**Robotic massage table with two arms**

**Who and why**
- Spas, hotels and wellness clubs can't find enough therapists. They want a table that gives a full massage without an attendant.
- Guests lie face down. They are up to 2.0 m tall and weigh up to 160 kg.

**What it must do**
- Treat both sides of the body at once, over a length of 1.5 m from shoulders to calves.
- Press with up to 100 N at each contact point; stroke lengthwise at 0.2 m/s or more.
- Carry 3 kg on each arm.
- Find the guest's body and follow it without markers.
- Keep the contact surfaces warm, with no heater above 45 °C in normal use.

**Fitting the guest, under power**
- Leg support: 900 mm along the table.
- Armrest: 180 mm in height.
- Face support: 25 mm in height, 100 mm in reach, ±5° of tilt.

**Loads**
- Lying surface 1,600 N, also when a guest sits on its edge; face support 200 N; armrest 300 N.

**Room and mass**
- At most 3.0 × 2.0 m with the arms parked, under a 2.4 m ceiling. Nothing may be fixed to the building.
- Lying surface at most 560 mm above the floor.
- At most 380 kg.

**Safety and care**
- A stop control within the guest's reach.
- If power fails, no contact point may sink more than 20 mm.
- No loose cables on the arms. Surfaces that touch the guest wipe clean of oil.

**Interfaces**
- Mains: 120 V, 1,200 W, IEC C14 inlet.
- Tools: ISO 9409-1-50-4-M6.

**Business**
- 250 tables a year.
- Manufactured cost at most $45,000, with little money tied up in tooling.

## Design

## How far the arms must reach

A guest's back lies about 200 mm above the pad. With the tool pointing down, the wrist centre is 61 + 85 + 61 = 207 mm above the contact point, so it works about 330 mm above the arm's shoulder. The two arm segments stretch to √(316² + 82.5²) + √(384² + 82.5²) = 719 mm, which leaves 638 mm horizontally, and the tip's keel stands 123 mm further out. From a base 497 mm off the centreline to a point 100 mm off it, that covers √(761² − 397²) ≈ 650 mm each way: 1.3 m in all. The brief asks for 1.5 m, so the bases must travel. I give them 1,000 mm.

| Choice | Taken | Rejected |
|---|---|---|
| Arm bases | A carriage on each side | Fixed bases cover 1.3 m. An overhead gantry needs columns where the guest gets on |
| Arm axes | Seven | With six, the elbow can't swing aside from a resting tip unless the carriage moves too |
| Carriage drive | Ball screw, 10 mm lead | A belt stretches under the stroke force |
| Cameras | Two masts bolted to the table | Ceiling mounts are ruled out |
| Arm shells | Sand castings | Die casting needs ten costly tools; milling from solid wastes most of the metal |

## Two drives for fourteen joints

Pressing with 100 N at full stretch loads J2 with 100 × (0.638 + 0.123) = 76 Nm. J1 to J4 share one drive: a 1.25 Nm frameless motor and a 120:1 strain wave gear, rated 87 Nm. J5 to J7 use an 80:1 drive, limited to 14 Nm. J5 has wider rings, because it sits in a large shell. Two sizes instead of seven keep the cost down: 2,000 large and 1,500 small drives a year.

J6 is the tight one, and sets this limit. The tip's keel lies 88 + 35 = 123 mm from its axis, so 100 N needs 12.3 Nm. The weight of wrist and tool takes back a little of this. A limit of 12 Nm would fall 0.3 Nm short. 14 Nm warms the wrist more, but the motor can give it: at 3 A, with the gear at 65% efficiency, it reaches 0.3 × 80 × 0.65 = 15.6 Nm.

Each drive is a cartridge, tested on the bench and then trapped between two half shells. A rib in the shells enters a groove in the ring, and screws squeeze the halves on to it; only the output rings of J6 and J7 are held by screws of their own. At J1's peak of 105 Nm the grip must hold 105 / 0.05 = 2,100 N by friction; a 4 mm dowel clocks the ring. Whether the two M4 screws beside the ring press hard enough for this has still to be worked out and tried.

For power failure I choose a pin that drops into one of six notches on the rotor. A spring pushes it in, a small solenoid holds it back, and it takes less room than a friction brake. The play is 60° / 120 = 0.5° at a large joint and 0.75° at a small one. Summed over J2, J4 and J6, the tip can sink about 12 mm with the tool pointing down.

A 3.5 mm cable with 48 V and the bus runs from board to board through the drives' 9 mm bores, and the tip heater's lead goes through the last one, so nothing hangs outside.

## Carriages beside a low bed

The rails lie one above the other inside the plinth, 90 mm apart, and a Z-shaped bracket reaches out through a slot to the pod. Arm, pod and payload weigh about 26 kg at 0.3 m from the rails, and an arm stretched outward adds some 80 Nm. Each rail then takes (26 × 9.81 × 0.3 + 80) / 0.09 ≈ 1.7 kN, shared by two size 20 blocks. At 250 mm/s the screw turns at 1,500 rpm; 700 N of thrust needs 700 × 0.010 / 2π = 1.1 Nm. A braked 400 W servo drives it. A drag chain feeds each arm, and brushes cover most of each slot.

## A guest on the edge

The deck is 18 mm plywood on two 40 × 40 × 5 steel beams, 240 mm apart. The worst case is a guest sitting at the deck's edge, 350 mm out. One beam then takes 1,600 × 470 / 240 = 3.1 kN over a span of 1,235 mm: 970 Nm, or about 165 MPa at a section with screw holes. The S235 of the other tubes would leave a margin of 1.4, too little for a guest who sits down hard, so both beams are S355: 355 / 165 = 2.2. The plywood bends at 1,600 × 0.21 = 336 Nm; over a width of 500 mm that is 12 MPa.

At the pad's rim the guest sits 160 mm outside the feet and tips with 256 Nm. The table resists with 320 × 9.81 × 0.24 = 753 Nm.

## Supports that fit the guest

Bolster, armrest, head lift and head reach each have one or two profile rails and a stepper with a 2 mm lead screw. This lead locks itself, so no brakes are needed. A worm servo tilts the face cushion. If someone pushes hard on its rim, the servo's 7 Nm clutch slips and the lugs under the cushion land on its fork.

The head stem is 80 × 12 mm steel. 200 N on the face cushion gives about 58 MPa at its front block screws. The armrest hangs on one 20 × 50 mm steel fin: 300 N at the far rim gives 222 Nm and about 31 MPa at the root.

## Making 250 a year

| Pieces | Material | Process |
|---|---|---|
| 28 arm half shells | A356 | Sand-cast, milled, painted |
| Drive housings and rings | 6061-T6; sensor rings 7075-T6 | Turned |
| Rotor shafts | C45 | Turned, seats ground |
| Massage tips | PA12 on 6061-T6 cores | Laser-sintered, painted; cores turned |
| Chassis | S235; the two beams under the deck S355 | Sawn tube and cut plate, welded, powder-coated |
| Rail beams | 6063-T6 | Extruded, sawn, drilled in a jig |
| Carriage parts | 6061-T6 | Milled or sawn |
| Plinth panels, pod skirts | 5052-H32 | Laser-cut, folded or rolled, anodised |
| Pod tops, base skirts, armrest bowl | ABS | Vacuum-formed |
| Deck | Plywood | Routed |
| Cushions | Foam, synthetic leather | Moulded; covers stretched, sewn and glued |
| Masts | 6063-T6, 6061-T6; S235 outriggers | Sawn, turned; flame-cut |

The shells have 3.5 mm walls and part along one plane; at the elbow the parting steps up with draft. Shoulder and elbow shells each serve twice in an arm, so ten patterns make all 28. Panels are cut flat and then rolled or folded, without tools of their own, and vacuum forming needs one-sided tools.

Gears, motors, bearings, rails, screws, cameras, arm controllers and power supplies are bought.

## Building it and getting back in

The chassis is welded and coated, then takes the bolster's slide, the electrics, the rail beams, and the slides of armrest and headrest. Panels and pods follow, then the arms from the base outward. The two elbow links hook round each other, so both of their front halves go on before either rear. Cushions come next; masts and outriggers are bolted on at the site.

For service, the end panels and the pad pull off hook-and-loop tape. Mains wiring lies behind the panels, and tape alone would let anyone reach it, so eight M3 screws also hold them to the struts, and they open only with a tool. A pod skirt drops from below and bares the arm's cable. The arm's own screws lie under the pod's lid, which comes off only after the shoulder. One locking screw frees a tip, but its heater lead runs on to a plug on J7's board, so the wrist must be opened to exchange it.

## Against the brief

| Target | Verdict |
|---|---|
| Guest 2.0 m tall | Met: at least 2,187 mm from the pad's foot end to the middle of the face cushion |
| 1.5 m treated length | To be tested: 2.3 m with the bolster at the foot end, but further up it takes way from the carriages |
| 100 N per tip | To be tested: J6 needs 12.3 of its 14 Nm before the weight's help, and this warms the wrist |
| 0.2 m/s | Met: 0.25 m/s |
| 3 kg per arm | To be tested: J2 at about 80 of 87 Nm, held straight out. That is the gear's rating; the motor needs 12 × 80 / 105 = 9 A, and its heating has to be worked out |
| Finding the guest | To be tested: four depth cameras |
| Heater at most 45 °C | To be tested: thermostat at 45 °C, fuse at 65 °C |
| Leg support 900 mm | Met: 1,016 mm |
| Armrest 180 mm | To be tested: 203 mm before the edge under the head stem takes its share, and the top 20 mm or more only with the headrest raised |
| Face support 25 mm, 100 mm, ±5° | Met: 31 mm, 122 mm, ±6° |
| Lying surface 1,600 N | To be tested: 165 MPa in the beam, but with a guest on the edge the far beam's screws must hold the plywood down with 1.5 kN |
| Face support 200 N | To be tested: 58 MPa in the stem with the load at the cushion's centre, but at full reach one row of four M6 screws holds the shelf against 98 Nm |
| Armrest 300 N | To be tested for twist at a side; bending is 31 MPa |
| 3.0 × 2.0 m, 2.4 m ceiling | Met: 2,675 mm long, under 1,800 mm wide, about 2,095 mm high; nothing fixed to the building |
| Surface at most 560 mm high | Met: 503 mm |
| At most 380 kg | To be tested: estimated at 320 kg, perhaps 20 kg more |
| Stop control | Met: in the armrest, just past the screen and 213 mm beyond the middle of the face cushion, within reach of hands on the armrest |
| Sink at most 20 mm | To be tested: 12 mm of play, plus the pin's delay |
| No loose cables, wipeable | Cables met: they run inside the arms. The covers are synthetic leather and the tips painted; how the tips' paint stands up to oil is to be tested |
| 120 V, 1,200 W, C14 | Inlet met. Power to be tested: 10 A is the inlet's full rating. Both arms at 6 A and both carriage servos at 5 A take 48 × 22 = 1,056 W, and computer, lights and losses bring this above 1,200 W. The controllers must cap the total, and this cap isn't set yet |
| ISO tool flange | Met: four M6 on a 50 mm circle, 31.5 mm bore, 6 mm pin |
| $45,000, little tooling | Not costed. Two drive sizes, sand castings, rolled sheet and vacuum forming serve it |

There are three weak spots. J6 has a margin of only 14 / 12.3 = 1.14. Bolster brackets and arm bases share the strip beside the pad, and only the controller keeps them apart. A hand between them can be crushed, so each bracket needs a pressure-sensitive edge that stops carriages and bolster; its give must cover the carriage's stopping distance, still to be worked out. The armrest can pinch under the headrest near the top of its travel, so the controller raises the headrest first. The head stem needs such an edge underneath, to stop armrest and headrest; it may use up some of the armrest's 23 mm of spare travel.

The model that follows has none of these edges yet, so the guard against crushing is missed, and this holds up its release. Beside the stopping distance, the edges' height and their leads to the moving bolster and headrest have to be worked out.

design.py (build123d, millimetres) builds the pieces and their assembly, and ends with product, the parts list, where each made piece names the folder of its shop programs. Its other words: bodies: what moves as one, the first standing still; joins: how the copies of a body hold; joints: a tree, each at 0 in the pose drawn; stops: copies that meet at the end of a range; couples: gears, screws, belts and cables; cables: drawn only; order: each copy with the way it comes from, and how far; show: about six seconds of the product at work; bends: pressed aside as the other moves; carries: the load of its use; yearly: how many are made in a year; spec: the ratings, loads, sizes and flows of such a product; drives: what moves each axis; tools: tool points with their payload. Part 1 of 4:

FILE: design.py
import functools
import math
from bisect import bisect
from collections import defaultdict, namedtuple
from contextlib import contextmanager
from itertools import accumulate
from types import SimpleNamespace

from build123d import *
from OCP.BRepBuilderAPI import BRepBuilderAPI_MakeFace  # OCP is build123d's own kernel
from OCP.Geom import Geom_BSplineSurface
from OCP.TColgp import TColgp_Array2OfPnt
from OCP.TColStd import TColStd_Array1OfInteger, TColStd_Array1OfReal


# ---------------------------------------------------------------- arm: axes
SHOULDER_HEIGHT, UPPER_ARM, FOREARM = 333, 316, 384
ELBOW_OFFSET, WRIST_OFFSET, FLANGE_REACH = 82.5, 88, 107
AXES = [(0, SHOULDER_HEIGHT, 0), (0, 0, -90), (0, UPPER_ARM, 90), (ELBOW_OFFSET, 0, 90), (-ELBOW_OFFSET, FOREARM, -90), (0, 0, 90), (WRIST_OFFSET, 0, 90)]  # offset, length, twist
LIMITS = [(-166, 166), (-101, 101), (-166, 166), (-176, -4), (-166, 166), (-1, 215), (-166, 166)]
SPEEDS = [150, 150, 150, 150, 180, 180, 180]
POSE = {"left": [3, -71, 1, -106.5, 5, 43, 0], "right": [5, -70.5, -1, -104.5, -4, 39, 0]}
SIDES = {"left": -1, "right": 1}
ARM_X, ARM_Y, ARM_Z = 497, 700, 245  # middle of the base's underside

# ---------------------------------------------------------------- arm: shells
BIG_R, SMALL_R, WALL, SEAM = 55, 44, 3.5, 0.5  # SEAM: half of the gap at a joint
SHOULDER_COLUMN = 193  # from the shoulder to the seams of J1 and J3
ELBOW_COLUMN = UPPER_ARM - SHOULDER_COLUMN
FOREARM_COLUMN = FOREARM - ELBOW_COLUMN
J6_SEAM, J7_SEAM = 28, 61
BASE_HEIGHT = SHOULDER_HEIGHT - SHOULDER_COLUMN
SHELL_BOSS, SHELL_BOSS_IN, SHELL_GRIP, SHELL_SCREW_S = 10.5, 5.8, 8, 31  # boss, its distance from the outside, metal under the head, distance from a seam
WELL_MOUTH, WELL_REACH = 3, 9  # radius and length of the notch by which a screw's well opens to the side
STEP_X, STEP_Y, STEP_DRAFT, STEP_GAP = 38, (-80, -45), 4, 0.4  # where the elbow's parting climbs from the column to the barrel
BASE_R, BASE_FOOT_R, BASE_FOOT, BASE_BOLT, BASE_PIN = 66, 92, 12, 56, 76
BAND_R, BAND_LENGTH, SLEEVE_R, SLEEVE_END = 43, 28, 42, 85  # measured from the seam of J7
FLANGE_FACE, FLANGE_SCREW_R = FLANGE_REACH - J7_SEAM, 34.5
CORE_R, CORE_WALL, CORE_SPIGOT, CORE_DEPTH, LOCK_DEPTH = 36, 7, 20, 7, 4

# ---------------------------------------------------------------- arm: drives, all; z = 0 is the joint's seam, +z the output
RING, RIB, RIB_HIGH, RAMP = (11, 24), (14.5, 20.5), 2, 1.2  # a drive's two rings, and the shells' rib that enters their groove
BEARING_FACE, SPLINE, SHIELD_Z, WAVE = 10, (-22.5, -29.5), -32.5, (-20, -28)
TUBE_R, TUBE_WALL, SHAFT_BORE, SHAFT_END = 5, 0.5, 11, 14
RIM, RIM_HIGH, BOARD_R, BOARD_SCREW_R, BOARD_HOLE, LEAD_R, LEAD_ANGLE = (24, 30), 11, 30, 27, 9, 20.5, 210
BOARD_SCREWS, SOLENOID_ANGLE, SOLENOID_D, BRAKE_R, BRAKE_PIN_R, BRAKE_STROKE = (0, 120, 240), 60, 7, 17, 1.5, 3
SOLENOID_Z, ROTOR_CODE_R, OUTPUT_CODE_R = -5, 16, 9.5  # SOLENOID_Z: from the motor's back; the brake's pin passes clear of the rotor's code ring
HEATER_PLUG = (14, -15.25)  # the drive board's switched 48 V output
PRESS, SLIP, CLAMP = 0.015, 0.015, 0.04  # on the radius; CLAMP: by which a ring is larger than its seat, so that the shells' screws squeeze it
BEARING_FLOAT = 0.3  # behind the rotor's rear bearing
# rated: the gear's rating, or the controller's limit at the wrist; peak: what motor and gear give at the board's current limit, 12 A for the large motor and 7 A for the small
LARGE = SimpleNamespace(name="L", ring=50, bolts=8, roller=(17.5, 30, 47.5, 15), inner_pitch=22.5, outer_pitch=41.5, screw=4, outer_screw=20, inner_screw=30, spline=(31, 42.5), spline_pitch=38.5, spline_screw=(4, 30), window=(34.5, 13), stator=(21.5, 34.5, 18), winding=5, ball=(20, 32, 7), seal=4, wave_seat=18, ratio=120, rated=87, peak=105)
SMALL = SimpleNamespace(name="S", ring=38, bolts=6, roller=(10, 20.5, 35, 12), inner_pitch=14, outer_pitch=28.5, screw=3, outer_screw=16, inner_screw=25, spline=(22, 30), spline_pitch=27, spline_screw=(2.5, 25), window=(24, 7), stator=(14.5, 24, 10), winding=4.5, ball=(15, 24, 5), seal=3, wave_seat=14, ratio=80, rated=14, peak=36)
for size in (LARGE, SMALL):
    size.bearing_back = BEARING_FACE - size.roller[3]
    size.front_ball = SHIELD_Z - size.ball[2]
    size.core = (-36 - size.winding, -36 - size.winding - size.stator[2])
    size.wall = size.core[1] - size.winding - 1
    size.back = size.wall - size.ball[2] - 1
    size.board = size.back - RIM_HIGH
    size.rotor_seat = size.ball[0] / 2 + size.ball[2] / 4
WIDE = SimpleNamespace(**{**vars(SMALL), "name": "W", "ring": LARGE.ring})  # J5: the small drive with rings for a large shell
DRIVES = [LARGE, LARGE, LARGE, LARGE, WIDE, SMALL, SMALL]

# ---------------------------------------------------------------- table: what shows
PAD_R, PAD_STRAIGHT, PAD_TOP, PAD_TOP_R, PAD_LOW_R = 400, 635, 502, 45, 50
NOTCH_R, NOTCH_DEPTH, NOTCH_CORNER = 178, 41, 110
DECK_Z, DECK, COVER, COVER_WRAP = 380, 18, 1.5, 25
BEAD_R, BEAD_HIGH, BEAD_RUN_OUT, BEAD_PITCH, BEAD_ENDS = 5, 1, 10, 62.5, (-660, 640)
KEYHOLE_Y, KEYHOLE_R, KEYHOLE_FLARE, BEAD_FANS, BEAD_FAN_END, BEAD_MIDDLE_END = 650, 170, 450, [(360, 192), (400, 214)], 680, 345
PLINTH_R, STRAIGHT, PANEL, PANEL_GAP, ARM_SLOT = 300, 660, 1.5, 0.5, 30
TRAY_Z, TRAY, LEDGE_Z, LEDGE, LEDGE_R, LEDGE_END = 65, 3, 295, 3, 265, 56
PLINTH_BAND_R, PLINTH_BAND, PLINTH_BAND_Z, HEAD_GAP, SLOT_END = 288, 4, (322, 360), 100, -620
KICK_R, KICK, KICK_Z = 280, 2, 12
POD_R, POD_X, POD_INNER, POD_Z, POD_SHEET, POD_TOP_INNER, POD_WALL = 135, 520, 335, (200, 290, 320), 2, 304, 3
SKIRT_R, SKIRT_BACK, SKIRT_CORNER, SKIRT_HIGH, SKIRT_SLOPE, SKIRT_WALL = 98, 122, 42, 64, 24, 2.5
STATUS_Z, STATUS_ANGLE, STATUS_LEAD_R, GLUE_LINE = (10, 22), 22, 78, 0.2  # the status light on the skirt
BOLSTER_Y, BOLSTER_Z, BOLSTER_HALF, BOLSTER_R, BOLSTER_HIGH, BOLSTER_END_R, BOLSTER_LOW_R, BOLSTER_SEAM = -280, 507, 403, 100, 120, 55, 18, 300
HOLLOW_X, HOLLOW_R, HOLLOW_DEPTH, HOLLOW_BLEND = 150, 45, 25, 20
BRACKET_X, BRACKET, BRACKET_WIDE, BRACKET_BEND, BRACKET_Z = 405, 10, 90, 55, (365, 590)
REST_Y, REST_R, REST_BITE, REST_HORN, REST_Z, WELL_Y, WELL_R = 1250, 390, 320, 60, (184, 240, 285), 1270, 185
BOWL_R = 50
FACE_Y, FACE_R, FACE_Z = 1192, 150, (439, 497)
FACE_LOBES = [(0, -62, 20), (60, 38, 22), (-60, 38, 22)]  # chin and eyes: x, y, radius
MAST_X, MAST_YS, POLE_R, BOOM_Z, BOOM_R, BOOM_ENDS = 560, (-688, 1435), 35, 2000, 25, (-905, 45)
COLLAR_R, COLLAR_HIGH, MAST_HEAD_Z, CAMERA_XS, CAMERA_R, CAMERA_LONG, CAMERA_TILT = (56, 38), 100, (-35, 40), (-190, -800), 47.5, 130, 25
OUTRIGGER_Y, OUTRIGGER_HALF, OUTRIGGER = 688, 60, 30
TRAVEL = {"carriage": (-1000, 0), "bolster": (-552, 464), "armrest": (-139, 64), "head lift": (-6, 25), "head reach": (-40, 82), "head tilt": (-6, 6)}

# ---------------------------------------------------------------- table: chassis and slides, all
TUBE, TUBE_SHEET, TUBE_THICK = 40, 3, 5  # tubes that carry rails or beams have the thick wall
SILL_PLUG, DECK_SCREW_YS, DECK_SUNK = (33, 30, 130), (-840, -560, -280, 0, 280, 560, 800), 6.5
WASHERS = {4: (12, 1), 5: (15, 1.2)}  # ISO 7093: across, thick
SILL_X, SILL_END, CROSS_YS, POST_X = 240, 750, (-700, -395, 350, 690), 120
SHORT_POST_Y, MIDDLE_POST_Y, HEAD_POST_Y, FOOT_POST_Y = CROSS_YS[1], CROSS_YS[2], 840, -885
FLOOR_Z, SILL_Z, BEAM_Z, POST_FACE = TRAY_Z + TRAY, TRAY_Z - TUBE / 2, DECK_Z - TUBE, POST_X + TUBE / 2
FOOT_YS, FOOT_HIGH, STAY_Z, STAY, STAY_WIDE = (-560, 0, 560), 10, 330, 6, 30
STRUT_R, STRUT_WIDE, STRUT_SCREW_R, STRUT_YS, FOOT_STRUTS, HEAD_STRUTS = 298, 30, 271, (-600, -200, 200, 600), (40, 75), (21, 52)
Rail = namedtuple("Rail", "size high screw sunk block_wide block_long block_high gap holes block_screw")  # profile rails of the HG series
RAIL_15, RAIL_20 = Rail(15, 15, 4, 5.3, 34, 61, 28, 4.3, (26, 26), 4), Rail(20, 17.5, 5, 8.5, 44, 77, 30, 4.6, (32, 36), 5)
RAIL_END, RAIL_PITCH, BUMPER_R, BUMPER_HIGH = 13, 60, 6, 4
HOME_X, HOME_YS = 42.5, (-330, 730)  # from the beam's back: 2 mm from the passing blocks
CHAIN_X, CHAIN_D, CHAIN_CLIP, CHAIN_YS = 253, 18, 20, (110, 622)  # the fixed and the moving end
BRUSH_YS, BRUSH = (SLOT_END, 555), 1
AXIS_Z, AXIS_ENDS, AXIS_WEB, AXIS_DEEP, AXIS_RAILS, AXIS_LEDGE = 230, (-440, 860), 12, 46, 45, 26
BALL_SCREW_X, BALL_SCREW_R, JOURNAL_R, SUPPORT_YS, SUPPORT_LONG, SUPPORT_HIGH = 37, 8, 6, (-367.5, 757.5), 25, 25  # x from the beam's back
CARRIAGE_X, CARRIAGE, CARRIAGE_HALF, CARRIAGE_Z, CARRIAGE_BLOCKS = POST_FACE + AXIS_DEEP + RAIL_20.block_high, 16, 86, (161, 303), 60
TONGUE, RISER_X, POD_FLOOR, POD_FLOOR_END, POD_BOTTOM = 14, (336, 356), 20, 600, 3
NEMA, NEMA_LONG, NEMA_HOLES, NEMA_PILOT, MOTOR_PLATE = 57, 56, 47.14, 38.1, 6  # NEMA 23
LEAD_SCREW_R, NUT_R, NUT_FLANGE, NUT_HOLES, LUG, LUG_WIDE, LUG_REACH = 6, 9, 5, 14, 12, 40, 38
LEAD_JOURNAL_R, LEAD_JOURNAL = 4, 8  # the far end of the bolster's screw
BAR, BAR_HALF, BAR_END, BOLSTER_MOTOR_Y, CORE_SECTION, CORE_Z = 12, 30, 170, 256, (40, 20), 34
BAR_Z = BEAM_Z - RAIL_15.block_high - BAR
REST_BLOCK_Z, REST_PLATE, REST_PLATE_Z, REST_SCREW_X, REST_LUG_Z, REST_TRAY, FIN, FIN_Z, FIN_END = 260, 10, (210, 298), 62, 280, 8, 20, (210, 260), 1120
BOWL_POSTS = [(x, REST_Y + y) for x in (-230, 230) for y in (-150, 150)]
REST_PLATE_Y = HEAD_POST_Y + TUBE / 2 + RAIL_20.block_high
LIFT_BLOCK_Z, LIFT_PLATE, LIFT_SCREW, SHELF_Z, SHELF, SHELF_XS, SHELF_YS = 255, 16, (-52, 742), 293, 12, (-74, 24), (520, 825)
LIFT_PLATE_Y = HEAD_POST_Y - TUBE / 2 - RAIL_15.block_high
REACH_BLOCK_Y, REACH_BLOCKS, REACH_SCREW_X, REACH_LUG_Y, STEM, STEM_HALF = 651.5, 40, 48, 592, 12, 40
STEM_Z = SHELF_Z + SHELF + RAIL_20.block_high
NECK_YS, NECK_HALF, FORK_Z, FORK, FORK_R, FACE_PLATE, TILT_X, TILT_LUG = (1045, 1085), 30, 392, 8, (90, 140), 4, 97, 10
TILT_LUG_HALF, TILT_LUG_GAP = 22, 2.8  # past 7 degrees the lugs land on the fork
TILT_Z = (FORK_Z + FORK + FACE_Z[0] - FACE_PLATE) / 2
SCREEN, STOP_BUTTON = (290, 190, 10), (0, WELL_Y + 135)
INLET_ANGLE, INLET_R, INLET_Z, INLET_PLATE, INLET_WINDOW = -57.5, 268, 42, (84, 46), (76, 36)  # in the kick strip at the foot end
FAN_SPOTS, FAN, FAN_HOLES, BOARD_SPOT, TABLE_BOARD = [(-60, 600), (60, 600)], 80, 71.5, (-120, 460), (140, 90)
GROMMET_SPOTS, GROMMET_R, EARTH_SPOT = [(190, 45), (70, -822)], 14, (-25, 395)
PANEL_EARTH_Z, HEAD_EARTH_Z, SIDE_EARTH_Y, HEAD_EARTH_ANGLE, FOOT_EARTH_ANGLE = 180, 130, -500, 37, -122


# ================================================================ features that many pieces share
X, Y, Z = Vector(1, 0, 0), Vector(0, 1, 0), Vector(0, 0, 1)
PITCH = {2.5: 0.45, 3: 0.5, 4: 0.7, 5: 0.8, 6: 1, 8: 1.25, 10: 1.5}
CLEAR = {2.5: 2.9, 3: 3.4, 4: 4.5, 5: 5.5, 6: 6.6, 8: 9, 10: 11}
HEAD = {2.5: 4.5, 3: 5.5, 4: 7, 5: 8.5, 6: 10, 8: 13, 10: 16}
Bore = namedtuple("Bore", "at way d depth kind seat", defaults=("through", None))  # kind: through, blind, flat, tap, tap through, ream, ream through; seat: a counterbore's size and depth, or a countersink's size


def polar(r, angle, z=0):
    return Vector(r * math.cos(math.radians(angle)), r * math.sin(math.radians(angle)), z)


def circle_of(r, count, z=0, first=0):
    return [polar(r, first + k * 360 / count, z) for k in range(count)]


def grid(xs, ys, z=0):
    return [Vector(x, y, z) for x in xs for y in ys]


def pair(v, middle=0):
    return middle - v, middle + v


def turned(x, z, at=(0, 0, 0)):
    return Plane(at, x_dir=x, z_dir=z).location


def facing(at, z):
    return Plane(at, z_dir=z).location


def rod(at, way, r, length):
    return Solid.make_cylinder(r, length, Plane(at, z_dir=way))


def block(xs, ys, zs):
    return Solid.make_box(xs[1] - xs[0], ys[1] - ys[0], zs[1] - zs[0], Plane((xs[0], ys[0], zs[0])))


def chamfered(points):
    """A polygon's corners; one with a third number is chamfered by it."""
    out = []
    for k, p in enumerate(points):
        for q in (points[k - 1], points[(k + 1) % len(points)]) if len(p) > 2 else (None,):
            t = p[2] / math.dist(p[:2], q[:2]) if q else 0
            out.append((p[0] + t * (q[0] - p[0]), p[1] + t * (q[1] - p[1])) if q else p)
    return [p for k, p in enumerate(out) if math.dist(p, out[k - 1]) > 1e-6]


def half_section(points):
    """A sketch to revolve about Z, from (radius, z) corners."""
    return Face(Wire.make_polygon([(r, 0, z) for r, z in chamfered(points)]))


def spun(points):
    return Solid.revolve(half_section(points), 360, Axis.Z)


def outline(points, z=0):
    """A sketch from (x, y) corners; one with a third number is rounded by it."""
    face = Face(Wire.make_polygon([(p[0], p[1], z) for p in points]))
    for p in points:
        if len(p) > 2:
            face = face.fillet_2d(p[2], [face.vertices().sort_by_distance((p[0], p[1], z))[0]])
    return face if face.normal_at().Z > 0 else -face


def rectangle(xs, ys):
    return outline([(xs[0], ys[0]), (xs[1], ys[0]), (xs[1], ys[1]), (xs[0], ys[1])])


def rounded_box(xs, ys, r, z=0):
    return outline([(xs[0], ys[0], r), (xs[1], ys[0], r), (xs[1], ys[1], r), (xs[0], ys[1], r)], z)


def disc(r, x=0, y=0, z=0):
    return Face(Wire.make_circle(r, Plane((x, y, z))))


def stadium(r, straight, z=0):
    side = [Edge.make_line((r, -straight, z), (r, straight, z)), Edge.make_three_point_arc((r, straight, z), (0, straight + r, z), (-r, straight, z))]
    return Face(Wire(side + [e.rotate(Axis.Z, 180) for e in side]))


def grown(wire, by):
    """A closed wire of lines and arcs, moved outward."""
    edges = wire.edges()
    if all(e.geom_type == GeomType.CIRCLE and (e.arc_center - edges[0].arc_center).length < 1e-6 for e in edges):
        return Wire.make_circle(edges[0].radius + by, Plane(edges[0].arc_center))
    moved = wire.offset_2d(by)
    if (Face(moved).area - Face(wire).area) * by < 0:
        moved = wire.offset_2d(-by)
    return Wire([Edge.make_line(e @ 0, e @ 1) if e.length - (e @ 1 - e @ 0).length < 1e-7 else Edge.make_three_point_arc(e @ 0, e @ 0.5, e @ 1) for e in moved.edges()])


def shrunk(face, by):
    """The sketch with all its edges moved into it."""
    return Face(grown(face.outer_wire(), -by), [grown(w, by) for w in face.inner_wires()]) if by else face


def drill_depth(hole):
    """To the drill's shoulder; a tap needs three pitches of room under it."""
    return hole.depth + (3 * PITCH[hole.d] if hole.kind == "tap" else 0.5 if hole.kind == "ream" else 0)


def drill_size(hole):
    return round(hole.d - PITCH[hole.d], 2) if "tap" in hole.kind else hole.d - 0.2 if "ream" in hole.kind else hole.d


def cutter(hole):
    r, small, deep = hole.d / 2, drill_size(hole) / 2, drill_depth(hole)
    wide, sunk = (hole.seat[0] / 2, hole.seat[1]) if hole.seat else (r, 0)
    mouth = [(wide, -0.05), (wide, sunk), (r, sunk or wide - r)] if hole.seat else [(r, -0.05)]
    floor = [(r, deep + 0.05), (0, deep + 0.05)] if "through" in hole.kind else [(r, deep), (0, deep)] if hole.kind == "flat" else [(r, hole.depth), (small, hole.depth), (small, deep), (0, deep + 0.364 * small)]
    return spun([(0, -0.05), *mouth, *floor]).moved(facing(hole.at, hole.way))


def clearance(spots, way, size, depth, sunk=0):
    return [Bore(Vector(p), way, CLEAR[size], depth, "through", (HEAD[size] + (0.5 if size < 5 else 1), sunk) if sunk else None) for p in spots]


def tapped(spots, way, size, depth, through=False):
    return [Bore(Vector(p), way, size, depth, "tap through" if through else "tap") for p in spots]


def finished(build, holes=(), **sizes):
    """Drills the holes, and hands the piece over with them and the sizes that its programs need."""
    part = build.part.cut(*map(cutter, holes)) if holes else build.part
    part = Part(part.solids())
    part.holes = list(holes)
    vars(part).update(sizes)
    return part


def lathe_piece(section, holes=()):
    with BuildPart() as piece:
        revolve(half_section(section), Axis.Z)
    return finished(piece, holes, section=chamfered(section))


def plate_piece(sketch, thickness, holes=()):
    with BuildPart() as piece:
        extrude(sketch, thickness, dir=Z)
    return finished(piece, holes, sketch=sketch, thickness=thickness)


def ring_piece(inner, outer, z0, z1):
    return lathe_piece([(inner, z0), (outer, z0), (outer, z1), (inner, z1)])


def solid_piece(*solids, holes=()):
    with BuildPart() as piece:
        add(list(solids))
    return finished(piece, holes)


# ================================================================ flowing bodies
# A form is a function that tells how far a point lies outside it. Barrels, caps and necks are blended into one form, and the form is lofted through its sections.
def meet(a, b, blend):
    """What two forms have in common, with the edge rounded."""
    h = max(blend - abs(a - b), 0) / blend
    return max(a, b) + h**3 * blend / 6


def merge(a, b, blend):
    """Both forms, with the crease filled."""
    return -meet(-a, -b, blend)


def neck(p, a, b, ra, rb):
    """A round bar from a to b that grows from radius ra to rb."""
    u, v, w = b[0] - a[0], b[1] - a[1], b[2] - a[2]
    t = min(max(((p[0] - a[0]) * u + (p[1] - a[1]) * v + (p[2] - a[2]) * w) / (u * u + v * v + w * w), 0), 1)
    return math.dist(p, (a[0] + t * u, a[1] + t * v, a[2] + t * w)) - ra - t * (rb - ra)


def ease(t):
    t = min(max(t, 0), 1)
    return t * t * (3 - 2 * t)


def reach(form, start, way, wall):
    """How far the surface, or the room's inside the wall, lies from start along way."""
    at = lambda s: [c + s * d for c, d in zip(start, way)]
    level = 0
    for _ in range(3 if wall else 1):
        s, depth = 0, form(*start) + level
        while depth < 0:
            near, was, s = s, depth, s + max(-0.7 * depth, 0.6)
            depth = form(*at(s)) + level
        if not s:
            return 0
        s = near + (s - near) * was / (was - depth)
        x, y, z = at(s)
        here = form(x, y, z)
        level = wall * math.hypot(form(x + 1, y, z) - here, form(x, y + 1, z) - here, form(x, y, z + 1) - here)
    return s


def trace(form, ray, wall, count):
    """count + 1 evenly spaced points on the surface, where the rays ray(0) to ray(1) leave it."""

    def point(t):
        start, way = ray(t)
        return start + way * reach(form, tuple(start), tuple(way), wall)

    rough = [point(k / 60) for k in range(61)]
    run = [0, *accumulate((b - a).length for a, b in zip(rough, rough[1:]))]
    spots = [(min(bisect(run, s := run[-1] * k / count) - 1, 59), s) for k in range(count + 1)]
    return [point((i + (s - run[i]) / (run[i + 1] - run[i])) / 60) for i, s in spots]


def lofted(rings):
    """A solid through rings of points, with a flat face at each end. Its skin is cubic: a loft of higher degree ripples."""
    pull = lambda a, b, c: (b * 8 - a - c) / 6
    rings = [[pull(Vector(r[k - 1]), Vector(r[k]), Vector(r[(k + 1) % len(r)])) for k in range(len(r))] for r in rings]
    poles = TColgp_Array2OfPnt(1, len(rings[0]), 1, len(rings) + 2)
    for i, line in enumerate(zip(*rings)):
        inner = [pull(*line[k : k + 3]) for k in range(len(line) - 2)]
        for j, p in enumerate([line[0], (line[0] * 2 + inner[0]) / 3, *inner, (line[-1] * 2 + inner[-1]) / 3, line[-1]]):
            poles.SetValue(i + 1, j + 1, p.to_pnt())
    knots, counts = [TColStd_Array1OfReal(1, n) for n in (len(rings[0]) + 1, len(rings))], [TColStd_Array1OfInteger(1, n) for n in (len(rings[0]) + 1, len(rings))]
    for values, count in zip(knots, counts):
        for k in range(1, values.Length() + 1):
            values.SetValue(k, k)
            count.SetValue(k, 4 if count is counts[1] and k in (1, len(rings)) else 1)
    face = Face(BRepBuilderAPI_MakeFace(Geom_BSplineSurface(poles, *knots, *counts, 3, 3, True, False), 1e-6).Face())
    return Solid(Shell([face, *(Face(Wire(e)) for e in face.edges() if e.is_closed)])).fix()


def fanned(form, rows, wall, steps=52):
    """A link that turns a corner: its sections fan out along rows (x, y of a point inside, and the section's angle)."""
    run = [0, *accumulate(math.dist(a[:2], b[:2]) + abs(a[2] - b[2]) for a, b in zip(rows, rows[1:]))]
    spine, sections = Edge.make_spline([Vector(r) for r in rows], parameters=run).geom_adaptor(), []
    for k in range(steps + 1):
        x, y, angle = spine.Value(run[-1] * k / steps).Coord()
        across = X.rotate(Axis.Z, angle)
        sections.append(trace(form, lambda t: (Vector(x, y), Z * math.cos(t * math.tau) + across * math.sin(t * math.tau)), wall, 40)[:-1])
    return lofted(sections)


def wrapped(form, middle, poles, ways, wall, crowd=0.0, steps=52, count=60):
    """A compact link: its sections ring it from one flat end to the other; poles are the middles of these ends, ways their axes; crowd gathers the points toward -X."""
    middle = Vector(middle)
    a, b = ((Vector(p) - middle).normalized() for p in poles)
    axis = Plane(middle, z_dir=a - b, x_dir=(a - b).cross(Z))

    def meridian(out):
        def ray(t):
            c, s = math.cos(0.06 + t * (math.pi - 0.12)), math.sin(0.06 + t * (math.pi - 0.12))
            return middle + (Vector(poles[0]) * (1 + c) / 2 + Vector(poles[1]) * (1 - c) / 2 - middle) * 0.7 * c * c, ((a - b) * c / 2 + (a + b) * c * c / 2 + out * s).normalized()

        return trace(form, ray, wall, steps)

    angles = [k * math.tau / count - crowd * math.cos(k * math.tau / count) for k in range(count)]
    rings = list(zip(*(meridian(axis.y_dir * math.cos(t) + axis.x_dir * math.sin(t)) for t in angles)))
    for k, way in zip((0, -1), ways):
        level = sum(p.dot(way) for p in rings[k]) / count
        rings[k] = [p + way * (level - p.dot(way)) for p in rings[k]]
    return lofted(rings)


# Links: the barrel lies along X, the column along -Y, and the two half shells part across Z.
def shoulder_form(x, y, z):
    b = -x
    column = meet(math.hypot(b, z) - BIG_R, (y + 85 - 0.42 * b + z * z / 500) / 1.08, 30)
    barrel = meet(math.hypot(y, z) - BIG_R, (b - 127 + 0.42 * y + (y * y + z * z) / 300) / 1.1, 40)
    barrel = meet(barrel, 0.846 * b - 0.533 * y - 120 + z * z / 130, 24)
    swing = meet(math.hypot(y, z) - 92, b - 16, 70)  # room for the next link's barrel
    bridge = meet(neck((b, y, z * 1.04), (8, -138, 0), (72, -18, 0), 38, 46), -swing, 20)
    return merge(merge(column, bridge, 1 + 25 * ease((y + 190) / 50)), barrel, 1 + 20 * ease(b / 30))


def elbow_form(x, y, z):
    w = z - ELBOW_OFFSET
    column = meet(meet(math.hypot(x, z) - BIG_R, (y + 23 - 0.42 * x + (x * x + z * z) / 450) / 1.08, 42), -y - ELBOW_COLUMN - 22, 30)
    barrel = meet(meet(math.hypot(y, w) - BIG_R, (x - 114 + 0.12 * y + 0.16 * w + (y * y + w * w) / 170) / 1.1, 44), -x - 22, 30)
    bridge = neck((x, y, z), (16, -58, 12), (58, -10, 70), 38, 43)
    return merge(merge(column, bridge, 1 + 19 * ease((y + 118) / 35)), barrel, 24)


def forearm_form(x, y, z):
    column = meet(math.hypot(x, z) - BIG_R, (y + 181 - 0.5 * x + z * z / 500) / 1.12, 34)
    barrel = meet(math.hypot(y, z) - SMALL_R, (x - 127 + 0.3 * y + (y * y + z * z) / 260) / 1.08, 28)
    barrel = meet(barrel, 0.96 * x - 0.28 * y - 126 + z * z / 110, 18)
    u = 0.96 * x - 0.28 * y - 98
    bar = meet((abs(u * 1.12) ** 2.8 + abs(z) ** 2.8) ** (1 / 2.8) - 27, abs(y + 122) - 112, 40)
    return merge(merge(column, bar, 1 + 44 * ease((y + 256) / 60)), barrel, 1 + 36 * ease((x - J6_SEAM) / 40))


def wrist_form(x, y, z):
    """J6 lies along Z and J7 along Y."""
    u = x - WRIST_OFFSET
    radius = SMALL_R + 2 - 3 * ease((y - 18) / 14) - 5 * ease((-y - 15) / 50)
    drum = meet(meet(math.hypot(u, z) - radius, -y - 67 + (u * u + z * z) / 900, 16), y - J7_SEAM - 14, 20)
    facet = -z - 57 + 0.55 * max(math.hypot(x - min(max(x, 8), 40), y) - 25, 0)
    hub = meet(meet(math.hypot(x, y) - SMALL_R - 1 + 0.025 * abs(z), facet / 1.1, 14), z - J6_SEAM - 12, 18)  # with draft
    web = meet(meet(neck((x, y, z * 0.7), (18, -1, -7), (68, -16, -3), 41, 46), z - J6_SEAM - 3, 14), max(facet / 1.1, -z - 44 + 0.3 * u), 10)
    return merge(merge(hub, web, 8), drum, 1 + 21 * ease((y - 58) / -25))


SHOULDER_FAN = [(0, -198, 0), (0, -165, 0), (-8, -128, 8), (-32, -96, 14), (-55, -68, 1), (-66, -42, -20), (-66, -18, -36), (-52, 0, -51), (-26, 0, -69), (5, 0, -90)]
FOREARM_FAN = [(0, -266, 0), (2, -235, -2), (20, -195, -14), (52, -155, -20), (66, -115, -14), (80, -75, -4), (88, -42, 14), (88, -14, 40), (70, 0, 62), (48, 0, 79), (23, 0, 90)]


@functools.cache
def link_body(link, wall=0.0):
    """A link's outside, or the room within its wall; it runs on past the joints' seams."""
    if link == "base":
        return spun([(0, 5), (BIG_R - wall, 5), (BIG_R - wall, -45), (BASE_R - wall, -BASE_HEIGHT - 5), (0, -BASE_HEIGHT - 5)]).rotate(Axis.Z, 90).rotate(Axis.X, -90)
    if link == "shoulder":
        return fanned(shoulder_form, SHOULDER_FAN, wall)
    if link == "forearm":
        return fanned(forearm_form, FOREARM_FAN, wall)
    if link == "elbow":
        return wrapped(elbow_form, (30, -36, 42), [(0, -ELBOW_COLUMN - 22, 0), (-22, 0, ELBOW_OFFSET)], (Y, X), wall)
    return wrapped(wrist_form, (52, -4, -10), [(WRIST_OFFSET, J7_SEAM + 14, -10), (WRIST_OFFSET, -67, -10)], (Y, Y), wall, 0.45)


# ================================================================ arm: half shells
End = namedtuple("End", "at way clear ring")  # a joint's seam, the way into the shell, the room that the next link gets, the drive ring's radius
ENDS = {
    "base": [End(Vector(), -Y, 70, LARGE.ring)],
    "shoulder": [End(-Y * SHOULDER_COLUMN, Y, 70, LARGE.ring), End(Vector(), -X, BIG_R + 3, LARGE.ring)],
    "elbow": [End(-Y * ELBOW_COLUMN, Y, 70, LARGE.ring), End(Z * ELBOW_OFFSET, X, BIG_R + 2, LARGE.ring)],
    "forearm": [End(-Y * FOREARM_COLUMN, Y, 70, WIDE.ring), End(X * J6_SEAM, X, SMALL_R + 6, SMALL.ring)],
    "wrist": [End(Vector(WRIST_OFFSET, J7_SEAM), -Y, 55, SMALL.ring), End(Z * J6_SEAM, -Z, SMALL_R + 3, None)],
}
FORMS = {"shoulder": shoulder_form, "elbow": elbow_form, "forearm": forearm_form, "wrist": wrist_form}
# Further screws, beside the two at each seam: a point inside the link on its parting, and the angle at which the wall lies from there
SHELL_SCREWS = {
    "shoulder": [(-40, -95, 0, 35), (-40, -95, 0, 210), (-75, 0, 0, 150), (-75, -10, 0, 195)],
    "elbow": [(62, 0, ELBOW_OFFSET, 90), (70, 0, ELBOW_OFFSET, -10)],
    "forearm": [(0, -205, 0, 120), (50, -165, 0, -20), (75, -85, 0, 165), (85, -60, 0, -15), (90, 0, 0, 8)],
    "wrist": [(88, -35, 0, 0), (42, -15, 0, -105)],
}
BASE_WINDOW = 112  # below the seam of J1
WRIST_WALL = J6_SEAM - RING[1]
PLUGS = {"shoulder": (-22, -112), "forearm": (80, -78)}  # these holes are only plugged


@functools.cache
def shell_screws(link):
    """Each screw's place on the parting, and the way from there out through the wall."""
    spots = [(e.at + e.way * SHELL_SCREW_S + out * ((BIG_R if e.ring == LARGE.ring else SMALL_R) - SHELL_BOSS_IN), out) for e in ENDS[link] if e.ring for out in (e.way.cross(Z), Z.cross(e.way))]
    if link == "base":
        return spots + [(out * BIG_R - Y * 95, out) for out in (X, -X)]
    if link == "elbow":  # no screw where the other elbow link would hide it
        spots = [(p, out) for p, out in spots if p.Y < 0]
    spots += [(Vector(x, y, z) + polar(reach(FORMS[link], (x, y, z), tuple(polar(1, angle)), 0) - SHELL_BOSS_IN, angle), polar(1, angle)) for x, y, z, angle in SHELL_SCREWS[link]]
    return [(Vector(round(p.X, 1), round(p.Y, 1), p.Z), out) for p, out in spots]


def well_height(link, p, r=4):
    """How high the outside rises within r of a screw."""
    return 40 if link == "base" else math.ceil(max(reach(FORMS[link], tuple(p + q), (0, 0, 1), 0) for q in circle_of(r, 12)) + 1)


def mouth_floor(link, p):
    # Where the link rises steeply beside a well, its notch is only as deep as a cutter reaches
    return max(SHELL_GRIP + 1, well_height(link, p, 15) - 34)


def ring_seat(end, stock):
    """The band that grips a drive's ring, with its rib; its flanks ramp into the wall."""
    r, near, far, back = end.ring - stock, RING[0] - 1, RING[1] + 1, 4.2
    rib = [(r, RIB[1] + stock), (end.ring - RIB_HIGH, RIB[1] + stock), (end.ring - RIB_HIGH, RIB[0] - stock), (r, RIB[0] - stock)]
    return spun([(r, near + RAMP * stock), (end.ring + back, near - RAMP * back), (end.ring + back, far + RAMP * back), (r, far - RAMP * stock), *rib]).moved(turned(Z, end.way, end.at) * Rot(0, 0, 40))


def hollowed(outside, room, mouths):
    """The wall between two lofts, open at the flat ends nearest the mouths. Sewn: a boolean between two such lofts takes minutes."""
    walls, rims = [], []
    for body in (outside, room):
        ends = [body.faces().filter_by(GeomType.PLANE).sort_by_distance(p)[0] for p in mouths]
        walls += [f for f in body.faces() if f not in ends]
        rims.append([f.outer_wire() for f in ends])
    for a, b in zip(*rims):
        walls.append(Face.make_surface_from_curves(a.edge(), b.edge()))
    return Solid(Shell(walls)).fix()


@functools.cache
def link_room(link, stock=0, floor=False):
    """The room in a link, less what stands in it: bosses, ring seats, and the floor that the wrist's front half has for J6."""
    high = 34 if link == "elbow" else 70
    inside = [rod(p - Z * high, Z, SHELL_BOSS / 2, 2 * high) for p, _ in shell_screws(link)] + [ring_seat(e, stock) for e in ENDS[link] if e.ring]
    if floor:
        inside.append(spun([(25, -2), (48, -2), (48, 11), (SMALL.ring - stock, 11), (SMALL.ring - stock, WRIST_WALL + stock), (25, WRIST_WALL + stock)]))
    return link_body(link, WALL).cut(*inside)


def seam_trims(link, stock=0):
    return [rod(e.at + e.way * (SEAM - stock * bool(e.ring)), -e.way, e.clear, 60) for e in ENDS[link]]


def base_foot(stock=0):
    section = outline([(BASE_R - 3, -stock), (BASE_FOOT_R, -stock), (BASE_FOOT_R, BASE_FOOT, 2), (BASE_R - 1.5, BASE_FOOT, 4), (BASE_R - 4.5, BASE_FOOT + 12), (BASE_R - 5, BASE_FOOT + 12)])
    return Solid.revolve(Pos(0, -BASE_HEIGHT) * section, 360, Axis.Y).rotate(Axis.Y, 30)


def base_trims(stock=0):
    """The underside, and the window for the cable."""
    return [block((-99, 99), (-200, -BASE_HEIGHT - stock), (-99, 99)), rod(-Y * BASE_WINDOW, X, 9, 75)]


@functools.cache
def link_shell(link, stock=0, floor=False):
    """Both halves as one."""
    room = link_room(link, stock, floor)
    if link == "base":
        return (link_body(link) - room + base_foot(stock)).cut(*base_trims(stock), *seam_trims(link, stock))
    return hollowed(link_body(link), room, [e.at - e.way * 25 for e in ENDS[link] if e.ring]).cut(*seam_trims(link, stock))


def parting(link, gap=0):
    """All that lies on the rear half's side."""
    below = block((-200, 200), (-300, 120), (-100, 0))
    if link != "elbow":
        return below
    plan = lambda z, grow: Wire.make_polygon([(x, y, z) for x, y in [(-100, 100), (-100, STEP_Y[0] - grow), (STEP_X + grow, STEP_Y[0] - grow), (STEP_X + grow, STEP_Y[1] - grow), (150, STEP_Y[1] - grow), (150, 100)]])
    return below + Solid.make_loft([plan(0, STEP_DRAFT + gap), plan(ELBOW_OFFSET, gap)], ruled=True)


def ring_dowels(link):
    return [Bore(e.at + e.way * sum(RIB) / 2 - Z * (e.ring - RIB_HIGH - 1), -Z, 4, 6, "flat") for e in ENDS[link] if e.ring]


def shell_holes(link, front):
    spots = [p for p, _ in shell_screws(link)]
    if front:
        holes = [hole for p in spots for h in [well_height(link, p)] for hole in clearance([p + Z * h], -Z, 4, h, h - SHELL_GRIP)]
        holes += clearance(circle_of(FLANGE_SCREW_R, 4, 0, 45), Z, 3, WRIST_WALL) if link == "wrist" else []
    else:
        holes = tapped(spots, -Z, 4, 10) + ring_dowels(link)
        holes += [Bore(Vector(*PLUGS[link], -60), Z, 10, 52)] if link in PLUGS else []
    if link == "base":
        side, top = 1 if front else -1, BASE_FOOT - BASE_HEIGHT
        holes += clearance(grid(pair(BASE_BOLT), [top], side * BASE_BOLT), -Y, 8, BASE_FOOT) + [Bore(Vector(0, top, side * BASE_PIN), -Y, 6.1, BASE_FOOT)]
    return holes


def well_mouths(link):
    """What a ball mill sweeps on its way out of each well."""
    mouths = []
    for p, out in shell_screws(link):
        high = well_height(link, p) + WELL_MOUTH
        with BuildPart() as mouth:
            with BuildSketch(Plane.XY.offset(high)):
                SlotCenterPoint((WELL_REACH / 2, 0), (0, 0), 2 * WELL_MOUTH)
            extrude(amount=mouth_floor(link, p) - high)
            fillet(mouth.faces().sort_by(Axis.Z)[0].edges(), WELL_MOUTH - 0.02)
        mouths.append(mouth.part.moved(turned(out, Z, p)))
    return mouths


def make_half_shell(link, front):
    """The front half has the screw wells, the rear half the threads and the dowels that clock the rings. The two screws at each seam clamp its ring."""
    shell = link_shell(link, 0, front and link == "wrist")
    half = (shell - parting(link, STEP_GAP)).cut(*well_mouths(link)) if front else shell & parting(link)
    return solid_piece(half, holes=shell_holes(link, front))


def make_shell_plug():
    """Its bead springs out behind the wall."""
    return lathe_piece([(0, 0), (5.15, 0, 0.5), (5.15, 5.5), (5.7, 5.5), (4.6, 7.5), (0, 7.5)])


# ================================================================ arm: drives
def groove(d, sign):
    """The corners of a ring's groove, from the seam outward."""
    land, floor = d.ring + CLAMP, d.ring - RIB_HIGH - 0.8
    return [(land, sign * (RIB[0] - 0.02)), (floor, sign * (RIB[0] - 0.02)), (floor, sign * (RIB[1] + 0.02)), (land, sign * (RIB[1] + 0.02))]


def dowel_hole(d, sign):
    return Bore(Vector(d.ring - RIB_HIGH - 0.8, 0, sign * sum(RIB) / 2), -X, 4, 4.5, "ream")


def bolt_circle(d, r, z, quarters):
    """Turned by so many quarters of its pitch, to miss the other circles and the dowel."""
    return circle_of(r, d.bolts, z, quarters * 90 / d.bolts)


def make_gear_housing(d):
    """The fixed ring: it carries the output bearing in front and the circular spline behind."""
    lip, top, bore, land = d.roller[2] + SLIP, d.bearing_back + 2, d.spline[0] + 1.2, d.ring + CLAMP
    front = [(lip + 2.5, top, 0.5), (lip + 2.5, -RING[0]), (land, -RING[0], 0.5)] if d is WIDE else [(land, top, 0.5)]
    section = [(bore, d.bearing_back, 0.3), (lip, d.bearing_back), (lip, top, 0.5), *front, *groove(d, -1), (land, -RING[1], 0.5), (d.spline[1] + SLIP, -RING[1], 0.4), (d.spline[1] + SLIP, SPLINE[0]), (bore, SPLINE[0], 0.3)]
    thick, (size, length) = d.bearing_back - SPLINE[0], d.spline_screw
    return lathe_piece(section, tapped(bolt_circle(d, d.outer_pitch, d.bearing_back, 1), -Z, d.screw, d.outer_screw + d.screw + 2 - d.roller[3]) + clearance(bolt_circle(d, d.spline_pitch, d.bearing_back, 3), -Z, size, thick, d.bearing_back - spline_seat(d)) + [dowel_hole(d, -1)])


def spline_seat(d):
    return SHIELD_Z - 1.5 * d.spline_screw[0] - 1 + d.spline_screw[1]


def make_sensor_ring(d):
    """The output ring; its spokes bend under the joint's torque, and one carries the gauge bridge."""
    hub, rim, pilot = d.roller[1] - 2, d.window[0] + d.window[1] / 2 + (1 if d is not WIDE else 13.5), d.roller[0] - SLIP
    land = d.ring - 0.05 if d is SMALL else d.ring + CLAMP
    section = [(TUBE_R - PRESS, BEARING_FACE - 3, 0.5), (pilot, BEARING_FACE - 3, 0.5), (pilot, BEARING_FACE), (hub, BEARING_FACE), (hub, RING[0]), (land, RING[0], 0.5), *(groove(d, 1) if d is not SMALL else []), (land, RING[1], 0.5), (rim, RING[1], 0.5), (rim, 19), (TUBE_R - PRESS, 19, 0.5)]
    windows = [Bore(p, -Z, d.window[1], 8) for p in bolt_circle(d, d.window[0], 19, 2)] if d is not WIDE else [Bore(p, -Z, 18, 8) for p in bolt_circle(d, 30, 19, 2)]
    fixing = tapped(circle_of(FLANGE_SCREW_R, 4, RING[1], 45), -Z, 3, RING[1] - RING[0], True) if d is SMALL else [dowel_hole(d, 1)]
    return lathe_piece(section, clearance(bolt_circle(d, d.inner_pitch, 19, 0), -Z, d.screw, 19 - BEARING_FACE) + windows + fixing)


def make_bearing_shield(d):
    """Between gear and motor: it holds the rotor's front bearing and the lip seal."""
    seat, seal, pilot = d.ball[1] / 2 - PRESS / 2, d.ball[0] / 2 + 3, d.spline[0] + 2.5 - SLIP
    section = [(seal, SPLINE[1] + 0.8, 0.3), (pilot, SPLINE[1] + 0.8, 0.3), (pilot, SPLINE[1]), (d.spline[1], SPLINE[1], 0.3), (d.spline[1], SHIELD_Z, 0.3), (d.stator[1] - SLIP, SHIELD_Z), (d.stator[1] - SLIP, SHIELD_Z - 2, 0.4), (seat + 3, SHIELD_Z - 2), (seat + 3, d.front_ball, 0.4), (seat, d.front_ball, 0.4), (seat, SHIELD_Z), (seal, SHIELD_Z)]
    return lathe_piece(section, clearance(bolt_circle(d, d.spline_pitch, SPLINE[1], 3), -Z, d.spline_screw[0], SPLINE[1] - SHIELD_Z))


def make_motor_housing(d):
    bore, seat, body = d.stator[1], d.ball[1] / 2 - PRESS / 2, max(d.stator[1] + 3, RIM[1])
    outside = [(d.spline[1], SHIELD_Z - 10, 0.5), (body, SHIELD_Z - 10), (body, d.back, 1), (RIM[1], d.back)] if d is LARGE else []
    section = [(bore, SHIELD_Z, 0.5), (d.spline[1], SHIELD_Z, 0.3), *outside, (RIM[1], d.board, 0.3), (RIM[0], d.board, 0.3), (RIM[0], d.back), (seat - 1.5, d.back), (seat - 1.5, d.back + 1 - BEARING_FLOAT), (seat, d.back + 1 - BEARING_FLOAT), (seat, d.wall, 0.4), (bore - 0.8, d.wall), (bore - 0.8, d.core[1]), (bore, d.core[1])]
    flange = tapped(bolt_circle(d, d.spline_pitch, SHIELD_Z, 3), -Z, d.spline_screw[0], 1.5 * d.spline_screw[0] + 2.5)
    lead = Bore(polar(LEAD_R, LEAD_ANGLE, d.back), Z, 5, d.wall - d.back)
    solenoid = Bore(polar(RIM[1], SOLENOID_ANGLE, d.back + SOLENOID_Z), polar(-1, SOLENOID_ANGLE), SOLENOID_D, RIM[1] - RIM[0] + 0.5, "ream through")
    return lathe_piece(section, flange + tapped([polar(BOARD_SCREW_R, a, d.board) for a in BOARD_SCREWS], Z, 2.5, 6) + [lead, solenoid])


def shaft_seats(d):
    """The ground seats of wave generator, bearings (k5) and brake wheel: radius, from, to."""
    journal = d.ball[0] / 2 + 0.004
    return [(d.wave_seat / 2 + PRESS, *WAVE), (journal, WAVE[1], d.front_ball), (journal, d.wall, d.back - 0.5), (SHAFT_END / 2 + PRESS, d.back - 0.5, d.back - 7.5)]


def make_rotor_shaft(d):
    (wave, r, _, end), seat = (s[0] for s in shaft_seats(d)), d.rotor_seat - SLIP
    collar = [(seat, d.core[0] + 1.5), (seat + 1, d.core[0] + 1.5), (seat + 1, d.core[0]), (seat, d.core[0])] if d.front_ball - d.core[0] > 2 else [(seat, d.core[0] + 1), (seat + 1, d.core[0] + 1), (seat + 1, d.core[0]), (seat, d.core[0])]
    return lathe_piece([(SHAFT_BORE / 2, WAVE[0], 0.3), (wave, WAVE[0], 0.4), (wave, WAVE[1]), (r, WAVE[1], 0.2), (r, d.front_ball), (seat, d.front_ball), *collar, (seat, d.wall, 0.3), (r, d.wall), (r, d.back - 0.5, 0.3), (end, d.back - 0.5), (end, d.back - 7.5, 0.4), (SHAFT_BORE / 2, d.back - 7.5, 0.3)])

def make_brake_wheel():
    """When the power fails, the board shorts the motor to slow it, and the brake's pin drops into one of six notches."""
    section = [(SHAFT_END / 2, -0.5, 0.4), (10, -0.5, 0.3), (10, -4), (BRAKE_R, -4), (BRAKE_R, -7), (11 - SLIP, -7), (11 - SLIP, -8, 0.3), (SHAFT_END / 2, -8, 0.3)]
    return lathe_piece(section, [Bore(p, Z, 6, 3) for p in circle_of(BRAKE_R - 1, 6, -7)])


def make_cable_tube(d):
    return ring_piece(TUBE_R - TUBE_WALL, TUBE_R, d.board + 1, 19)


def make_drive_board():
    holes = [disc(BOARD_HOLE / 2), *(disc(1.35, *tuple(polar(BOARD_SCREW_R, -a))[:2]) for a in BOARD_SCREWS)]
    return plate_piece(disc(BOARD_R).cut(*holes), 1.6)


def make_roller_ring(d, outer):
    bore, middle, outside, width = d.roller
    if outer:
        return lathe_piece([(middle + 0.05, d.bearing_back), (outside, d.bearing_back, 0.4), (outside, BEARING_FACE, 0.4), (middle + 0.05, BEARING_FACE)], clearance(bolt_circle(d, d.outer_pitch, BEARING_FACE, 1), -Z, d.screw, width, d.screw + 0.4))
    return lathe_piece([(bore, d.bearing_back, 0.4), (middle, d.bearing_back), (middle, BEARING_FACE), (bore, BEARING_FACE, 0.4)], clearance(bolt_circle(d, d.inner_pitch, BEARING_FACE, 0), -Z, d.screw, width))


def make_circular_spline(d):
    inner, outer = d.spline
    return lathe_piece([(inner, SPLINE[0]), (outer, SPLINE[0], 0.3), (outer, SPLINE[1]), (inner + 2.5, SPLINE[1]), (inner + 2.5, SPLINE[1] + 1), (inner, SPLINE[1] + 1)], clearance(bolt_circle(d, d.spline_pitch, SPLINE[0], 3), -Z, d.spline_screw[0], SPLINE[0] - SPLINE[1]))


def flexspline_holes(d):
    return tapped(bolt_circle(d, d.inner_pitch, d.bearing_back, 0), -Z, d.screw, 7, True)


def make_flexspline(d):
    z, cup, boss, pilot = d.bearing_back, d.spline[0] - 0.05, d.roller[1] - 2, d.roller[0] - SLIP
    section = [(TUBE_R + 1.5, z + 2), (pilot, z + 2, 0.4), (pilot, z), (boss, z), (boss, z - 1), (cup, z - 1, 0.5), (cup, WAVE[1]), (cup - 0.8, WAVE[1]), (cup - 0.8, z - 2), (boss, z - 2), (boss, z - 7), (TUBE_R + 1.5, z - 7)]
    return lathe_piece(section, flexspline_holes(d))


def make_wave_generator(d):
    r = d.spline[0] - 0.9
    return lathe_piece([(d.wave_seat / 2, WAVE[0]), (r - 7, WAVE[0]), (r - 7, WAVE[0] - 1), (r, WAVE[0] - 1, 0.4), (r, WAVE[1]), (d.wave_seat / 2, WAVE[1], 0.3)])


def make_stator(d):
    bore, outer, (front, back) = d.stator[0], d.stator[1] - SLIP, d.core
    return lathe_piece([(bore, front), (bore + 1.5, front), (bore + 1.5, front + d.winding, 1.5), (outer - 1.2, front + d.winding, 1.5), (outer - 1.2, front), (outer, front), (outer, back), (outer - 1.2, back), (outer - 1.2, back - d.winding, 1.5), (bore + 1.5, back - d.winding, 1.5), (bore + 1.5, back), (bore, back)])


def make_rotor(d):
    return ring_piece(d.rotor_seat, d.stator[0] - 0.5, *d.core)


def make_ball_ring(sizes, outer):
    bore, outside, width = sizes
    middle = bore / 2 + 0.16 * (outside - bore)
    return lathe_piece([(middle + 0.25, 0), (outside / 2, 0, 0.3), (outside / 2, width, 0.3), (middle + 0.25, width)]) if outer else ring_piece(bore / 2, middle, 0, width)


def make_lip_seal(d):
    """Drawn free: its lip is 0.2 under the shaft's radius, and its rim 0.1 over the bore's."""
    r, back = d.ball[0] / 2, SHIELD_Z + 0.2
    return lathe_piece([(r - 0.2, back + 1.2), (r + 2.3, back), (r + 3.1, back), (r + 3.1, back + d.seal), (r + 1.5, back + d.seal), (r - 0.2, back + 1.8)])


def make_brake_solenoid():
    bore, outside = BRAKE_PIN_R + 0.03, SOLENOID_D / 2 + PRESS
    return lathe_piece([(0, RIM[1] - 1), (bore, RIM[1] - 1), (bore, BRAKE_R + 2), (outside, BRAKE_R + 2, 0.4), (outside, RIM[1] + 1), (0, RIM[1] + 1)])


def make_brake_pin():
    """Drawn back, as under power; the solenoid's own spring pushes it out."""
    return lathe_piece([(0, BRAKE_R + 0.6), (BRAKE_PIN_R, BRAKE_R + 0.6, 0.3), (BRAKE_PIN_R, RIM[1] - 1), (0, RIM[1] - 1)])


def make_gauge_bridge():
    return solid_piece(block(pair(3), pair(2.5), (0, 0.3)))


def make_rotor_code_ring():
    """A chip on the board's underside reads it at its rim."""
    return ring_piece(11, ROTOR_CODE_R, -9, -7)


def make_output_code_ring():
    """A chip on the board's top reads it through the board."""
    return ring_piece(TUBE_R + SLIP, OUTPUT_CODE_R, -10, -8.4)


# ================================================================ arm: tool; z = 0 is the seam of J7
FLANGE_HOLES, FLANGE_PIN = circle_of(25, 4, FLANGE_FACE, 45), polar(25, 0, FLANGE_FACE)  # ISO 9409-1-50-4-M6
SLEEVE_FLOOR, LOCK_Z = FLANGE_FACE + 6, SLEEVE_END - 11


def make_tool_flange():
    """The bright band and the standard flange in one."""
    section = [(BAND_R - 3, SEAM, 0.3), (BAND_R, SEAM, 0.5), (BAND_R, BAND_LENGTH, 0.5), (31.5, BAND_LENGTH), (31.5, FLANGE_FACE, 0.5), (15.75, FLANGE_FACE, 0.5), (15.75, RING[1]), (SMALL.ring, RING[1]), (SMALL.ring, RING[1] - 5, 0.4), (BAND_R - 3, RING[1] - 5)]
    return lathe_piece(section, clearance(circle_of(FLANGE_SCREW_R, 4, BAND_LENGTH, 45), -Z, 3, BAND_LENGTH - RING[1]) + tapped(FLANGE_HOLES, -Z, 6, 12) + [Bore(FLANGE_PIN, -Z, 6, 7, "ream")])


def make_tool_sleeve():
    section = [(SLEEVE_R - 3, BAND_LENGTH + 0.3, 0.3), (SLEEVE_R, BAND_LENGTH + 0.3, 0.4), (SLEEVE_R, SLEEVE_END, 0.4), (CORE_R, SLEEVE_END, 0.5), (CORE_R, SLEEVE_FLOOR), (14, SLEEVE_FLOOR), (14, FLANGE_FACE), (31.5 + SLIP, FLANGE_FACE), (31.5 + SLIP, FLANGE_FACE - 4, 0.4), (SLEEVE_R - 3, FLANGE_FACE - 4)]
    return lathe_piece(section, clearance([p + Z * 6 for p in FLANGE_HOLES], -Z, 6, 6) + [Bore(FLANGE_PIN + Z * 6, -Z, 6.1, 6)] + tapped([Vector(SLEEVE_R, 0, LOCK_Z)], -X, 5, SLEEVE_R - CORE_R + 0.4, True))


def make_tip_core():
    """z = 0 is the tip's seat. The locking screw enters its side, and the heater's lead passes through it"""
    r, bore = CORE_R - 0.03, CORE_R - CORE_WALL
    section = [(bore, CORE_DEPTH, 0.3), (r, CORE_DEPTH, 0.8), (r, -CORE_SPIGOT, 0.8), (bore, -CORE_SPIGOT, 0.5)]
    return lathe_piece(section, [Bore(Vector(r, 0, LOCK_Z - SLEEVE_END), -X, 5.1, LOCK_DEPTH - 0.03, "flat")])


# The tip: depth below its seat, middle of the section (inward, footward), and its reach inward, outward, to the nose and to the heel
TIP_ROWS = [(0, 0, 0, 43, 43, 43, 43), (4, 2, 3, 44, 47, 54, 49), (10, 9, 8, 40, 54, 82, 54), (17, 17, 12, 35, 57, 93, 57), (26, 23, 14, 31, 47, 86, 56), (38, 28, 14, 26, 33, 72, 51), (49, 32, 14, 20, 20, 54, 41), (57, 34, 14, 12, 11, 32, 25), (61, 35, 14, 4, 4, 11, 9)]
# The room within it leaves a wall of about 3.5 mm, thin enough for the heat to pass
TIP_ROOM = [(9, 4, 4, 32, 36, 42, 38), (11, 9, 8, 34, 46, 64, 47), (14, 14, 10, 33, 50, 80, 51), (19, 18, 12, 31, 49, 86, 52), (26, 23, 14, 27, 41, 80, 52), (37, 28, 14, 22, 28, 67, 47), (47, 31, 14, 17, 16, 49, 38), (54, 33, 14, 10, 9, 29, 22), (57, 34, 14, 4, 4, 11, 9)]
HEATER_EDGE, HEATER, HEATER_GLUE = 22, 0.8, 0.1


def tip_body(hand, rows, wall=0.0):
    turns = [(math.cos(k * math.tau / 20), math.sin(k * math.tau / 20)) for k in range(20)]
    egg = lambda t, ahead, behind: t * ((ahead + behind) / 2 + t * (ahead - behind) / 2 - wall)
    return lofted([[(u + egg(c, inward, outward) + 0.1 * s * s * (s > 0) * nose * min(depth / 17, 1), hand * (v + egg(s, nose, heel)), depth) for c, s in turns] for depth, u, v, inward, outward, nose, heel in rows])


def make_tip(hand):
    """A hard shoe with keel, heel and nose: its faces stand for the edge of the hand, the forearm and the elbow."""
    with BuildPart() as tip:
        add(tip_body(hand, TIP_ROWS))
        revolve(half_section([(0, -1), (CORE_R + 0.2, -1), (CORE_R + 0.2, CORE_DEPTH), (CORE_R - CORE_WALL - 2, CORE_DEPTH), (CORE_R - CORE_WALL - 2, HEATER_EDGE - 8), (0, HEATER_EDGE - 8)]), Axis.Z, mode=Mode.SUBTRACT)
        add(tip_body(hand, TIP_ROOM), mode=Mode.SUBTRACT)
    return finished(tip)


def make_tip_heater(hand):
    """A foil that lines the working faces from inside"""
    inside = lambda by: tip_body(hand, TIP_ROOM, by).moved(Pos(0, 0, -by)) & block(pair(150), pair(150), (HEATER_EDGE, 99))
    return solid_piece(hollowed(inside(HEATER_GLUE), inside(HEATER), [Z * HEATER_EDGE]))


# ================================================================ table: chassis and plinth
# HOLES gathers, for each piece, the holes of the screws that the layout further down drives through it or into it.
HOLES = defaultdict(list)
BAND_FOOT = LEDGE_Z + LEDGE + 0.5
TUBES = {
    "Sill": 2 * SILL_END,
    "Cross tube": 2 * SILL_X - TUBE,
    "Head spur": HEAD_POST_Y - CROSS_YS[3],
    "Foot spur": CROSS_YS[0] - FOOT_POST_Y,
    "Left head post": DECK_Z - FLOOR_Z,
    "Right head post": DECK_Z - FLOOR_Z,
    "Middle post": BEAM_Z - FLOOR_Z,
    "Short post": 290 - FLOOR_Z,
    "Foot post": BEAM_Z - FLOOR_Z,
    "Top beam": HEAD_POST_Y - FOOT_POST_Y,
    "Foot bridge": 2 * POST_X - TUBE,
}


def bar_piece(sketch, length, holes=(), **sizes):
    """A sawn length, along Z about its middle."""
    with BuildPart() as piece:
        extrude(sketch, length / 2, both=True)
    return finished(piece, holes, length=length, **sizes)


def make_square_tube(kind):
    wall = TUBE_THICK if kind in ("Left head post", "Right head post", "Middle post", "Short post", "Top beam") else TUBE_SHEET
    inner, corner = TUBE / 2 - wall, 1.5 * wall
    sketch = rounded_box(pair(TUBE / 2), pair(TUBE / 2), corner) - rounded_box(pair(inner), pair(inner), corner - wall)
    return bar_piece(sketch, TUBES[kind], HOLES[kind], profile={"type": "box", "w": TUBE, "h": TUBE, "wall": wall, "r": corner})


def round_tube(kind, r, wall, length):
    return bar_piece(disc(r) - disc(r - wall), length, HOLES[kind], profile={"type": "tube", "d": 2 * r, "wall": wall})


def flat_bar(kind, wide, high, length):
    return bar_piece(Rectangle(wide, high).face(), length, HOLES[kind], profile={"type": "rect", "w": wide, "h": high})
